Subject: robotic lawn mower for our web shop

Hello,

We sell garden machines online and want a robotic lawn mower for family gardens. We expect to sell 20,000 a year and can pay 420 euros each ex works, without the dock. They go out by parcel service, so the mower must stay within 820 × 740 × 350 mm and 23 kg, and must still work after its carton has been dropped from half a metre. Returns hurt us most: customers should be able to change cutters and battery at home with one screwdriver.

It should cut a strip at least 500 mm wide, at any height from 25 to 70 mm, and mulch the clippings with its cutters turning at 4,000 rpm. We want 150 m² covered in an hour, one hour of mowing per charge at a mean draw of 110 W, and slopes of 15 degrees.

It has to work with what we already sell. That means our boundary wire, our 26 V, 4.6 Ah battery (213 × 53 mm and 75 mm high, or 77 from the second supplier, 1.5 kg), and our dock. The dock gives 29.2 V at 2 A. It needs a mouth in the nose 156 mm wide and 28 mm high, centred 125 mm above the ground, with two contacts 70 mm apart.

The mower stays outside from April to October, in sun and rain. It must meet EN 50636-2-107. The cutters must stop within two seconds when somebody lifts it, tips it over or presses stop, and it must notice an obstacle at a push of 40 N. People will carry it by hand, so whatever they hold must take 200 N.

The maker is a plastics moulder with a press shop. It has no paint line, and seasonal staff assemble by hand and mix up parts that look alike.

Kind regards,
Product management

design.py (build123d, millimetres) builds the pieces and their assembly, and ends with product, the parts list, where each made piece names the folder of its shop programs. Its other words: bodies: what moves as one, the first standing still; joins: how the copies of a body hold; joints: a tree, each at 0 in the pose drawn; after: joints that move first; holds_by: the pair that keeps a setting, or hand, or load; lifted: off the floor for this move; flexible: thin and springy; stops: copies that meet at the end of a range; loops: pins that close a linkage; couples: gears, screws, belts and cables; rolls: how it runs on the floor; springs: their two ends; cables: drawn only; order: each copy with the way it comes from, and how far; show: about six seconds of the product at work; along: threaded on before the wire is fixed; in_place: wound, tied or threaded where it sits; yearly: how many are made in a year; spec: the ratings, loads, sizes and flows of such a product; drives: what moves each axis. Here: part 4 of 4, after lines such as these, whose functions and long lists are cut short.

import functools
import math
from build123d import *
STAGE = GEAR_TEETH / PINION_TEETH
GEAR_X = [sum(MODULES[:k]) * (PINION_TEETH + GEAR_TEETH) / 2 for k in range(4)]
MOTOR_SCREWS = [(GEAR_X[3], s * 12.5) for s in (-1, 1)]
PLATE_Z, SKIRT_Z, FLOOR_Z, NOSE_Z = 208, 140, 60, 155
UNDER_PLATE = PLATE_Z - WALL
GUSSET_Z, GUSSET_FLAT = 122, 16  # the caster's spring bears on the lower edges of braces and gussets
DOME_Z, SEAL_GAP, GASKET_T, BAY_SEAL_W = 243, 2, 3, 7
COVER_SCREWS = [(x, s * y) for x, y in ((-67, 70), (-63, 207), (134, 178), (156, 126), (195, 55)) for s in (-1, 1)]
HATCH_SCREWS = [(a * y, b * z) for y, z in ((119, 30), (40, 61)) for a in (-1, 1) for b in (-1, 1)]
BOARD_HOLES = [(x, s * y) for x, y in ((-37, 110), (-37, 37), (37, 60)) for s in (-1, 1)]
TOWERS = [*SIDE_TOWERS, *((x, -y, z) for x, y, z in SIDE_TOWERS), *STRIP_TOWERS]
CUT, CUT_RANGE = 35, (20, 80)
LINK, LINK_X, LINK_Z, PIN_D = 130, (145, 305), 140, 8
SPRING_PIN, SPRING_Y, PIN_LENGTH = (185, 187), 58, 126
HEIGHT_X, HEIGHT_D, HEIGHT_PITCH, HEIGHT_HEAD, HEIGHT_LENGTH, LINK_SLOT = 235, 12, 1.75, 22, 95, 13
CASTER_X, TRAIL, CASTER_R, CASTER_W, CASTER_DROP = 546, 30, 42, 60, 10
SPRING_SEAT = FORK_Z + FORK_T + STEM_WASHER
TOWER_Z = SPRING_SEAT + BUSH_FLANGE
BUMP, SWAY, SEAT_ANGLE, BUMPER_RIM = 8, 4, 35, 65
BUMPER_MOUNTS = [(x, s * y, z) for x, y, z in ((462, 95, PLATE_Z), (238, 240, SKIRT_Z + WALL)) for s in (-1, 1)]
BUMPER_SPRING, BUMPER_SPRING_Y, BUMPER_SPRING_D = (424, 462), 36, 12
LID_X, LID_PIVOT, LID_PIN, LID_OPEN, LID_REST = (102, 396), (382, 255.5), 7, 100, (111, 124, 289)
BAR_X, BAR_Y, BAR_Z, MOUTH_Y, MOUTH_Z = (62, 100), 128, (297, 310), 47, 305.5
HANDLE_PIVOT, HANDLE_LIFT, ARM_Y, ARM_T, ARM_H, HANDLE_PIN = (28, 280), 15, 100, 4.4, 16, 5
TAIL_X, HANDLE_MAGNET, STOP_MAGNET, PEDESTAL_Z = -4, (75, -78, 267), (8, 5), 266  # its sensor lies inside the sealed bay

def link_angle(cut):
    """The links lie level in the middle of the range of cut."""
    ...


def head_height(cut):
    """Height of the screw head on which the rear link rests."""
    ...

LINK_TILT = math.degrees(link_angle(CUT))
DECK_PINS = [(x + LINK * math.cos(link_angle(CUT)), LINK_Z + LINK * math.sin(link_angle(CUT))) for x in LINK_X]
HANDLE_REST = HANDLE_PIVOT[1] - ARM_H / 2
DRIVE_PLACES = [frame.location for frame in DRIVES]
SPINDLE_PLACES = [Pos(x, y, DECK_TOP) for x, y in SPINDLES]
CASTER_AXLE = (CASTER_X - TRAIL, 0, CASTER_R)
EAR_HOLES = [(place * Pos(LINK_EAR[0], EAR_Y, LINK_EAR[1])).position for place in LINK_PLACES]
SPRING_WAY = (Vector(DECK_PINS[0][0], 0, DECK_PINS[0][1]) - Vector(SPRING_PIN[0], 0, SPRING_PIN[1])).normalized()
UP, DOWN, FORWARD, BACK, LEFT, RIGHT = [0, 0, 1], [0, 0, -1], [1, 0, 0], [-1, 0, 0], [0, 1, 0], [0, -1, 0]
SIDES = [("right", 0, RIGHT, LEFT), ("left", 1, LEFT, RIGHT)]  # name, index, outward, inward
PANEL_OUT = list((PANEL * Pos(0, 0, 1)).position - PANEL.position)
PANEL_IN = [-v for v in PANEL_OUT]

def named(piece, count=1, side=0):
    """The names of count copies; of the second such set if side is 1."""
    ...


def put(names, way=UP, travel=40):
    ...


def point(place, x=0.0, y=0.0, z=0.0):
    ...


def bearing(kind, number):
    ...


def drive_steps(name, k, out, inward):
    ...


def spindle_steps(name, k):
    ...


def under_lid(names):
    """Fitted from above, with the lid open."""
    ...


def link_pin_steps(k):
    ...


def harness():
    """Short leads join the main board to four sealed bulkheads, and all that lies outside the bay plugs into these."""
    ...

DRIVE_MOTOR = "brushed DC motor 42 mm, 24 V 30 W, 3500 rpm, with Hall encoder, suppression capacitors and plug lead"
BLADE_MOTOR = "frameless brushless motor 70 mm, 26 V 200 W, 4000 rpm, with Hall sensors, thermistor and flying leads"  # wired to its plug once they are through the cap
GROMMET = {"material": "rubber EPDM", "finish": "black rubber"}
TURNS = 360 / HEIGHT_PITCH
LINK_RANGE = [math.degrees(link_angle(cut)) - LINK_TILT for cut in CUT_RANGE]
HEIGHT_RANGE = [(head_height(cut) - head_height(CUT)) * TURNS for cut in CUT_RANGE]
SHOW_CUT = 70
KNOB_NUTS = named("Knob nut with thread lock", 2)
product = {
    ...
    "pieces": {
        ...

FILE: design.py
        "Motor grommet": {"bought": "membrane cable grommet 11 x 3, pierced for two leads", **GROMMET, "grams": 0.5},
        "Bay vent": {"bought": "push-in pressure vent 12 x 3, IP67", **GROMMET, "grams": 1},
        "Safety switch": {"bought": "sealed round two-pole rocker switch 30 V 25 A, snap-in 20 mm", "material": "PA6", "finish": "red plastic", "grams": 14},
        "Fuse holder": {"bought": "sealed panel fuse holder with mini blade fuse 20 A 32 V, snap-in 20 mm", "material": "PA6", "finish": "black plastic", "grams": 16},
        "Display": {"bought": "backlit LCD module 2 x 16, I2C, 3.3 V 0.1 W", "material": "glass", "finish": "#8fa58a plastic", "grams": 18},
        "Battery": {"bought": "LiFePO4 battery pack 26 V 4.6 Ah, 8S2P 26650, with protection board, thermistor and keyed socket", "material": "PVC", "finish": "#2a55a5 plastic", "grams": 1500},
        "Drive motor": {"bought": DRIVE_MOTOR, "material": "steel", "finish": "zinc steel", "grams": 290,
                        "threads": [{"male": False, "d": 3, "pitch": 0.5, "from": [0, y, 0], "to": [0, y, -5.5]} for _, y in MOTOR_SCREWS]},
        "Drive armature": {"bought": DRIVE_MOTOR, "material": "steel", "finish": "copper", "grams": 190},
        "Blade stator": {"bought": BLADE_MOTOR, "material": "steel", "finish": "copper", "grams": 560},
        "Blade rotor": {"bought": BLADE_MOTOR, "material": "steel", "finish": "blackened steel", "grams": 190},
    },
    "bodies": {
        "chassis": ["Chassis-1"],
        "bumper": ["Bumper-1", "Lamp window-1", "Window tape-1", "Lamp board-1", "Charging socket-1", *(c for piece in ("Lamp screw", "Bumper washer", "Bumper screw") for c in named(piece, 4)),
                   *(c for piece in ("Bumper magnet", "Magnet screw", "Window screw", "Charging contact", "Contact screw", "Socket screw") for c in named(piece, 2))],
        "lid": ["Lid-1", "Lid pull-1"],
        "stop handle": ["Stop handle-1", "Handle magnet-1"],
        "caster": ["Caster fork-1", "Caster stem-1", "Caster washer-1", "Stem clip-1", "Caster axle-1", "Caster magnet-1",
                   *(c for piece in ("Axle clip", "Axle ring", "Caster 2RS bearing inner") for c in named(piece, 2))],
        "caster wheel": [*named("Caster wheel half", 2), *named("Caster 2RS bearing outer", 2)],
        "height screw": ["Height screw-1", "Height knob-1", *KNOB_NUTS],
        "rear link": ["Deck link-1"],
        "front link": ["Deck link-2"],
        "coupling rod": ["Coupling rod-1", *named("Rod pin", 2), *named("Rod clip", 2)],
        "deck": ["Deck-1", "Link pin-4", "Link pin-5", *named("Link clip", 2, 3), *named("Link clip", 2, 4), *named("Motor cap screw", 8), *named("Blade motor screw", 8), *named("Spindle 2RS bearing outer", 4),
                 *(c for piece in ("Blade motor can", "Blade motor cap", "Motor cap ring", "Motor grommet", "Blade stator", "Spindle seal") for c in named(piece, 2))],
        **{f"{name} {body}": [c for piece, count in pieces.items() for c in named(piece, count, k)] for name, k, _, _ in SIDES for body, pieces in {
            "wheel": {"Wheel": 1, "Tyre": 1, "Wheel cap": 1, "Wheel washer": 1, "Wheel screw with thread lock": 1, "Wheel shaft": 1, "Output gear": 1, "Drive 2RS bearing inner": 2},
            "second gear": {"Second gear": 1, "Output pinion": 1, "Pinion bush": 2}, "first gear": {"First gear": 1, "Middle pinion": 1, "Middle bush": 2}, "armature": {"Drive armature": 1, "Motor pinion": 1},
            "blade": {"Blade": 1, "Blade hub": 1, "Blade insert": 3, "Blade screw with thread lock": 3, "Spindle": 1, "Blade rotor": 1, "Spindle 2RS bearing inner": 2}}.items()},
    },
    "joins": [
        ["Lid pull-1", "Lid-1", "glue"], ["Fascia-1", "Hood-1", "glue"], ["Display pane-1", "Fascia-1", "glue"], ["Display-1", "Display board-1", "solder"],
        ["Key mat-1", "Fascia-1", "glue"], ["Caster magnet-1", "Caster stem-1", "glue"], ["Handle magnet-1", "Stop handle-1", "glue"], *([pin, "Fascia-1", "glue"] for pin in named("Rain electrode", 2)),
        ["Safety switch-1", "Bay cover-1", "snap"], ["Fuse holder-1", "Bay cover-1", "snap"],
        *([pad, "Battery-1", "glue"] for pad in (*named("Battery pad", 2), *named("Battery top pad", 2))),
        ["Window tape-1", "Lamp window-1", "glue"],
        ["Caster stem-1", "Caster fork-1", "weld"], ["Height nut-1", "Link carrier-1", "weld"],
        ["Caster wheel half-1", "Caster wheel half-2", "weld"],  # by ultrasound
        *([nut, "Link carrier-1", "press"] for nut in named("Carrier nut", 4)), ["Link pin-4", "Deck-1", "press"], ["Link pin-5", "Deck-1", "press"],
        *([insert, f"Blade hub-{k + 1}", "press"] for k in (0, 1) for insert in named("Blade insert", 3, k)),
        *([f"{a}-{n}", b, "press"] for a, b in (("Handle pin", "Bay cover-1"), ("Caster bush", "Chassis-1")) for n in (1, 2)),
        *([f"{a}-{n}", f"{b}-{n}", how] for n in (1, 2) for a, b, how in (
            ("Motor pinion", "Drive armature", "glue"), ("First gear", "Middle pinion", "press"), ("Second gear", "Output pinion", "press"), ("Caster 2RS bearing outer", "Caster wheel half", "press"),
            ("Drive seal", "Gear cover", "press"), ("Tyre", "Wheel", "overmould"), ("Wheel cap", "Wheel", "snap"), ("Spindle seal", "Blade motor can", "press"),
            ("Blade stator", "Blade motor can", "glue"), ("Blade rotor", "Spindle", "glue"), ("Blade hub", "Spindle", "snap"), ("Motor grommet", "Blade motor cap", "snap"))),
        *([copy, f"{seat}-{k + 1}", "press"] for k in (0, 1) for piece, seat in (("Gear pin", "Gear case"), ("Middle bush", "Middle pinion"), ("Pinion bush", "Output pinion")) for copy in named(piece, 2, k)),
        *([f"{kind} 2RS bearing outer-{2 * k + n + 1}", f"{seat}-{k + 1}", "press"] for k in (0, 1)
          for kind, seats in (("Drive", ("Gear case", "Gear cover")), ("Spindle", ("Blade motor can", "Blade motor cap"))) for n, seat in enumerate(seats)),
        *([inner, f"{shaft}-{k + 1}", "press"] for k in (0, 1) for kind, shaft in (("Drive", "Wheel shaft"), ("Spindle", "Spindle")) for inner in named(f"{kind} 2RS bearing inner", 2, k)),
    ],
    "joints": [
        *({"name": f"{name} {body}", "type": "hinge", "on": "chassis", "moves": f"{name} {body}", "at": point(DRIVE_PLACES[k], x), "axis": LEFT}
          for name, k, _, _ in SIDES for body, x in zip(("wheel", "second gear", "first gear", "armature"), GEAR_X)),
        {"name": "caster", "type": "turn-slide", "on": "chassis", "moves": "caster", "at": [CASTER_X, 0, TOWER_Z], "axis": UP, "range": [-CASTER_DROP, 0], "lifted": True},
        {"name": "caster wheel", "type": "hinge", "on": "caster", "moves": "caster wheel", "at": list(CASTER_AXLE), "axis": LEFT},
        {"name": "cutting height", "type": "screw", "on": "chassis", "moves": "height screw", "at": [HEIGHT_X, 0, UNDER_PLATE], "axis": UP, "pitch": HEIGHT_PITCH, "range": HEIGHT_RANGE,
         "after": {"deck lift": LINK_RANGE[1]}},
        {"name": "deck lift", "type": "hinge", "on": "chassis", "moves": "rear link", "at": [LINK_X[0], 0, LINK_Z], "axis": RIGHT, "range": LINK_RANGE,
         "after": {"cutting height": HEIGHT_RANGE[0]}},  # the deck floats: it rests on the screw's head, and the ground may lift it
        {"name": "front link", "type": "hinge", "on": "chassis", "moves": "front link", "at": [LINK_X[1], 0, LINK_Z], "axis": RIGHT},
        {"name": "deck pivot", "type": "hinge", "on": "rear link", "moves": "deck", "at": [DECK_PINS[0][0], 0, DECK_PINS[0][1]], "axis": RIGHT},
        {"name": "coupling rod", "type": "hinge", "on": "rear link", "moves": "coupling rod", "at": list(EAR_HOLES[0]), "axis": RIGHT},
        *({"name": f"{name} blade", "type": "hinge", "on": "deck", "moves": f"{name} blade", "at": point(SPINDLE_PLACES[k]), "axis": UP} for name, k, _, _ in SIDES),
        {"name": "bumper", "type": "slide", "on": "chassis", "moves": "bumper", "at": [BUMPER_MOUNTS[0][0], 0, PLATE_Z], "axis": BACK, "range": [0, BUMP]},
        {"name": "lid", "type": "hinge", "on": "chassis", "moves": "lid", "at": [LID_PIVOT[0], 0, LID_PIVOT[1]], "axis": LEFT, "range": [0, LID_OPEN], "holds_by": "hand"},
        {"name": "stop handle", "type": "hinge", "on": "chassis", "moves": "stop handle", "at": [HANDLE_PIVOT[0], 0, HANDLE_PIVOT[1]], "axis": RIGHT, "range": [0, HANDLE_LIFT]},
    ],
    "stops": [
        {"joint": "bumper", "at": 0, "between": ["Bumper-1", "Chassis-1"]}, {"joint": "bumper", "at": BUMP, "between": ["Bumper-1", "Chassis-1"]},
        {"joint": "lid", "at": 0, "between": ["Lid-1", "Bay cover-1"]}, {"joint": "lid", "at": LID_OPEN, "between": ["Lid-1", "Chassis-1"]},
        {"joint": "stop handle", "at": 0, "between": ["Stop handle-1", "Bay cover-1"]}, {"joint": "stop handle", "at": HANDLE_LIFT, "between": ["Stop handle-1", "Bay cover-1"]},
        {"joint": "caster.slide", "at": 0, "between": ["Caster washer-1", "Caster bush-1"]}, {"joint": "caster.slide", "at": -CASTER_DROP, "between": ["Stem clip-1", "Caster bush-2"]},
        {"joint": "cutting height", "at": HEIGHT_RANGE[0], "between": [KNOB_NUTS[0], "Chassis-1"]}, {"joint": "cutting height", "at": HEIGHT_RANGE[1], "between": ["Height screw-1", "Deck link-1"]},
        {"joint": "deck lift", "at": LINK_RANGE[0], "between": ["Deck link-1", "Height screw-1"]}, {"joint": "deck lift", "at": LINK_RANGE[1], "between": ["Link pin-4", "Link carrier-1"]},
    ],
    "loops": [{"between": ["front link", "deck"], "at": [DECK_PINS[1][0], 0, DECK_PINS[1][1]], "axis": RIGHT},
              {"between": ["front link", "coupling rod"], "at": list(EAR_HOLES[1]), "axis": RIGHT}],
    "couples": [{"follows": f"{name} {fast}", "drive": f"{name} {slow}", "ratio": -STAGE, "between": [f"{pinion}-{k + 1}", f"{wheel}-{k + 1}"]} for name, k, _, _ in SIDES
                for fast, slow, pinion, wheel in (("second gear", "wheel", "Output pinion", "Output gear"), ("first gear", "second gear", "Middle pinion", "Second gear"), ("armature", "first gear", "Motor pinion", "First gear"))],
    "drives": [
        *({"joint": f"{name} wheel", "by": [f"Drive motor-{k + 1}", f"Drive armature-{k + 1}"], "rated": 6, "peak": 12, "speed": 220} for name, k, _, _ in SIDES),
        *({"joint": f"{name} blade", "by": [f"Blade stator-{k + 1}", f"Blade rotor-{k + 1}"], "rated": 0.48, "peak": 0.9, "speed": 24000} for name, k, _, _ in SIDES),
    ],
    "rolls": {"along": FORWARD, "wheels": [["right wheel", "Tyre-1"], ["left wheel", "Tyre-2"], ["caster wheel", *named("Caster wheel half", 2)]]},
    "springs": [{"copy": "Caster spring-1", "from": ["chassis", [CASTER_X, 0, GUSSET_Z]], "to": ["caster", [CASTER_X, 0, SPRING_SEAT]]}] + [spring for n, s in ((1, -1), (2, 1)) for spring in (
        {"copy": f"Deck spring-{n}", "from": ["chassis", list(Vector(SPRING_PIN[0], s * SPRING_Y, SPRING_PIN[1]) + SPRING_WAY * PIN_D / 2)],
         "to": ["deck", list(Vector(DECK_PINS[0][0], s * SPRING_Y, DECK_PINS[0][1]) - SPRING_WAY * PIN_D / 2)]},
        {"copy": f"Bumper spring-{n}", "from": ["chassis", [BUMPER_SPRING[0], s * BUMPER_SPRING_Y, PLATE_Z + BUMPER_SPRING_D / 2]],
         "to": ["bumper", [BUMPER_SPRING[1], s * BUMPER_SPRING_Y, PLATE_Z + BUMPER_SPRING_D / 2]]},
        {"copy": f"Handle spring-{n}", "from": ["chassis", [TAIL_X, s * ARM_Y, DOME_Z]], "to": ["stop handle", [TAIL_X, s * ARM_Y, HANDLE_REST]]})],
    # Rails: VBAT, 26 V and 20 A, from the battery through fuse and safety switch; 12 V, 0.5 A, and 3.3 V, 0.3 A, from converters on the main board;
    # DOCK, 29.2 V and 2 A, from the mains charger through the contacts, the safety switch's second pole, a 3 A fuse, the charge switch and a diode.
    # Blade motors: a three-phase MOSFET bridge each (15 A peak in a phase), by a three-core lead; their Hall sensors and thermistors by a second lead to the controller.
    # The controller holds each bridge to 8 A from the battery, so the peak comes at half speed and below; with both wheels at their rated 1.8 A that is 19.6 A.
    # Wheel motors: a DRV8871 each (3.5 A), by a six-core lead that also carries the encoder. All four motors brake through their windings.
    # A changeover relay for each wheel motor, held by the 12 V rail, takes it from its driver and shorts its windings whenever the power is off.
    # Stop handle, lift and bumper: Hall boards, by three-core leads. Without software, a dropped caster or the dock's voltage takes the drive from the blades;
    # a raised handle, a lift that lasts or the tilt sensor's alarm sets a latch, which stops blades and wheels until a key is pressed.
    # Wire sensors: three-core leads to analogue inputs. Display, keys and rain electrodes: the panel's six-core lead. Lamp: 12 V, switched by a MOSFET.
    # In the front plug the five sensors share 3.3 V and ground.
    "cables": harness(),
    "order": [
        {"put": ["Chassis-1"]},
        *(step for side in SIDES for step in drive_steps(*side)),
        put("Caster bush-1", DOWN), put("Caster bush-2"), put(named("Motor bulkhead", 2), DOWN, 90), put(named("Bulkhead nut", 2)),
        {"group": "caster wheel", "steps": [{"put": ["Caster wheel half-1"]}, put("Caster wheel half-2", LEFT), put(bearing("Caster", 1), RIGHT), put(bearing("Caster", 2), LEFT)]},
        {"group": "caster", "steps": [{"put": ["Caster fork-1"]}, put("Caster stem-1", DOWN, 150), put("Caster magnet-1"), put("Caster washer-1", UP, 90), put("@caster wheel", DOWN, 70),
                                      put(named("Axle ring", 2), DOWN, 60), put("Caster axle-1", LEFT, 90), put(named("Axle clip", 2), BACK, 60)]},
        put("Caster spring-1", DOWN, 90), put("@caster", DOWN, 130), put("Stem clip-1", BACK, 12),
        put([*named("Hall board", 3), *named("Wire sensor board", 2)], UP, 130), put([*named("Hall board screw", 6), *named("Wire sensor screw", 4)], UP, 130),
        put("Main board-1", UP, 100), put(named("Main board screw", len(BOARD_HOLES)), UP, 110), put("Bay seal-1", UP, 80),
        {"group": "handle", "steps": [{"put": ["Stop handle-1"]}, put("Handle magnet-1", DOWN)]},
        {"group": "bay cover", "steps": [
            {"put": ["Bay cover-1"]}, put(["Panel bulkhead-1", "Front bulkhead-1", "Bay vent-1", "Safety switch-1", "Fuse holder-1", *named("Handle spring", 2)], UP, 70),
            put([*named("Bulkhead nut", 2, 1), "Hall board-4"], DOWN, 70), put(named("Hall board screw", 2, 3), DOWN, 70),
            put("@handle", UP, 50), put("Handle pin-1", RIGHT), put("Handle pin-2", LEFT)]},
        put("@bay cover", UP, 80), put(named("Bay screw", len(COVER_SCREWS)), UP, 120), put(["Panel plug-1", "Front plug-1"], UP, 70), {"put": named("Cable tie", 2), "in_place": "tied"},
        {"group": "socket", "steps": [{"put": ["Charging socket-1"]}, put(named("Charging contact", 2), BACK), put(named("Contact screw", 2), BACK)]},
        {"group": "lamp", "steps": [{"put": ["Lamp window-1"]}, put("Window tape-1"), put("Lamp board-1", DOWN), put(named("Lamp screw", 2, 1), DOWN)]},
        {"group": "bumper", "steps": [{"put": ["Bumper-1"]}, put(named("Bumper magnet", 2), DOWN, 170), put(named("Magnet screw", 2), DOWN, 180),
                                      put("@lamp", DOWN, 180), put([*named("Window screw", 2), *named("Lamp screw", 2)], DOWN, 170),
                                      {"put": ["@socket"], "path": [[-35, 0, 0], [0, 0, -90]]}, put(named("Socket screw", 2), DOWN, 90)]},
        put(named("Bumper spring", 2), UP, 110), put("@bumper", UP, 260), put(named("Bumper washer", 4), DOWN, 210), put(named("Bumper screw", 4), DOWN, 220),
        {"group": "panel", "steps": [{"put": ["Fascia-1"]}, put(["Display pane-1", *named("Rain electrode", 2)], PANEL_OUT), put("Key mat-1", PANEL_IN),
                                     {"group": "display", "steps": [{"put": ["Display board-1"]}, put("Display-1", PANEL_OUT)]}, put("@display", PANEL_IN), put(named("Display screw", 4), PANEL_IN)]},
        {"group": "hood", "steps": [{"put": ["Hood-1"]}, put("@panel", PANEL_OUT, 60)]},
        {"group": "lid", "steps": [{"put": ["Lid-1"]}, put("Lid pull-1")]},
        {"group": "top", "steps": [{"put": ["Right cover-1"]}, put("@lid", LEFT), put("Left cover-1", LEFT), put("@hood", UP, 100), put(named("Hood screw", 4), DOWN, 150)]},
        put("@top", UP, 180), put("Front strip-1", UP, 90), put(named("Tower screw", len(TOWERS)), DOWN, 300),
        *(step for name, k, _, _ in SIDES for step in spindle_steps(name, k)),
        {"group": "links", "steps": [{"put": ["Deck link-1"]}, put("Coupling rod-1"), put("Rod pin-1", LEFT), put("Rod clip-1", BACK, 16),
                                     put("Deck link-2", DOWN, 60), put("Rod pin-2", LEFT), put("Rod clip-2", BACK, 16)]},
        {"group": "cutting unit", "steps": [
            {"put": ["Link carrier-1"]}, put([*named("Carrier nut", 4), "Height nut-1"], DOWN, 90), put("@links", DOWN, 70), put("Height screw-1", DOWN, 120), put("Drag ring-1", UP, 60),
            *(step for k in range(3) for step in link_pin_steps(k)), put("Deck-1", DOWN, 80), *(step for k in (3, 4) for step in link_pin_steps(k)),
            put("Deck spring-1", RIGHT, 280), put("Deck spring-2", LEFT, 280), put(["@right blade motor"], UP, 180), put(["@left blade motor"], UP, 180), put(named("Blade motor screw", 8), UP, 180)]},
        put(named("Motor plug", 2), DOWN, 130), put("@cutting unit", DOWN, 250),  # the motors are plugged in before the unit is raised
        *(under_lid(names) for names in (named("Carrier screw with thread lock", 4), KNOB_NUTS[0], "Height knob-1", KNOB_NUTS[1])),
        {"group": "battery", "steps": [{"put": ["Battery-1"]}, put(named("Battery pad", 2), FORWARD), put(named("Battery top pad", 2), UP)]}, put("@battery", BACK, 120),
        {"group": "door", "steps": [{"put": ["Battery door-1"]}, put("Door gasket-1", FORWARD, 60)]}, put("@door", BACK, 90), put(named("Door screw", len(HATCH_SCREWS)), BACK, 60),
        *(step for name, k, out, _ in SIDES for step in (
            {"group": f"{name} wheel", "steps": [{"put": [f"Wheel-{k + 1}"]}, put(f"Tyre-{k + 1}", out, 60)]},  # the tyre is moulded on
            put(f"@{name} wheel", out, 120), put(f"Wheel washer-{k + 1}", out, 80), put(f"Wheel screw with thread lock-{k + 1}", out, 90), put(f"Wheel cap-{k + 1}", out, 80),
            {"group": f"{name} blade", "steps": [{"put": [f"Blade hub-{k + 1}"]}, put(named("Blade insert", 3, k)), put(f"Blade-{k + 1}", DOWN), put(named("Blade screw with thread lock", 3, k), DOWN)]}, put(f"@{name} blade", DOWN, 70))),
    ],
    "show": [
        {"move": {"lid": 70}, "seconds": 0.8},
        {"move": {"cutting height": (head_height(SHOW_CUT) - head_height(CUT)) * TURNS, "deck lift": math.degrees(link_angle(SHOW_CUT)) - LINK_TILT}, "seconds": 1.2},
        {"move": {"lid": 0}, "seconds": 0.6},
        {"move": {"roll": 500, "right blade": 2160, "left blade": 2160}, "seconds": 2.4, "steady": True},
        {"move": {"bumper": BUMP}, "seconds": 0.2},
        {"move": {"roll": 380, "bumper": 0}, "seconds": 0.6},
        {"move": {"stop handle": HANDLE_LIFT}, "seconds": 0.4},
    ],
    "spec": {"size": [735, 660, 310], "grams": 20000, "volts": 26, "watts": 110, "run_hours": 1, "use": "garden, outdoor", "rpm": 4000,
             "loads": [{"on": "Stop handle-1", "newtons": 200, "way": UP, "at": [sum(BAR_X) / 2, 0, BAR_Z[0]]}]},  # the mower is carried by its handle
}
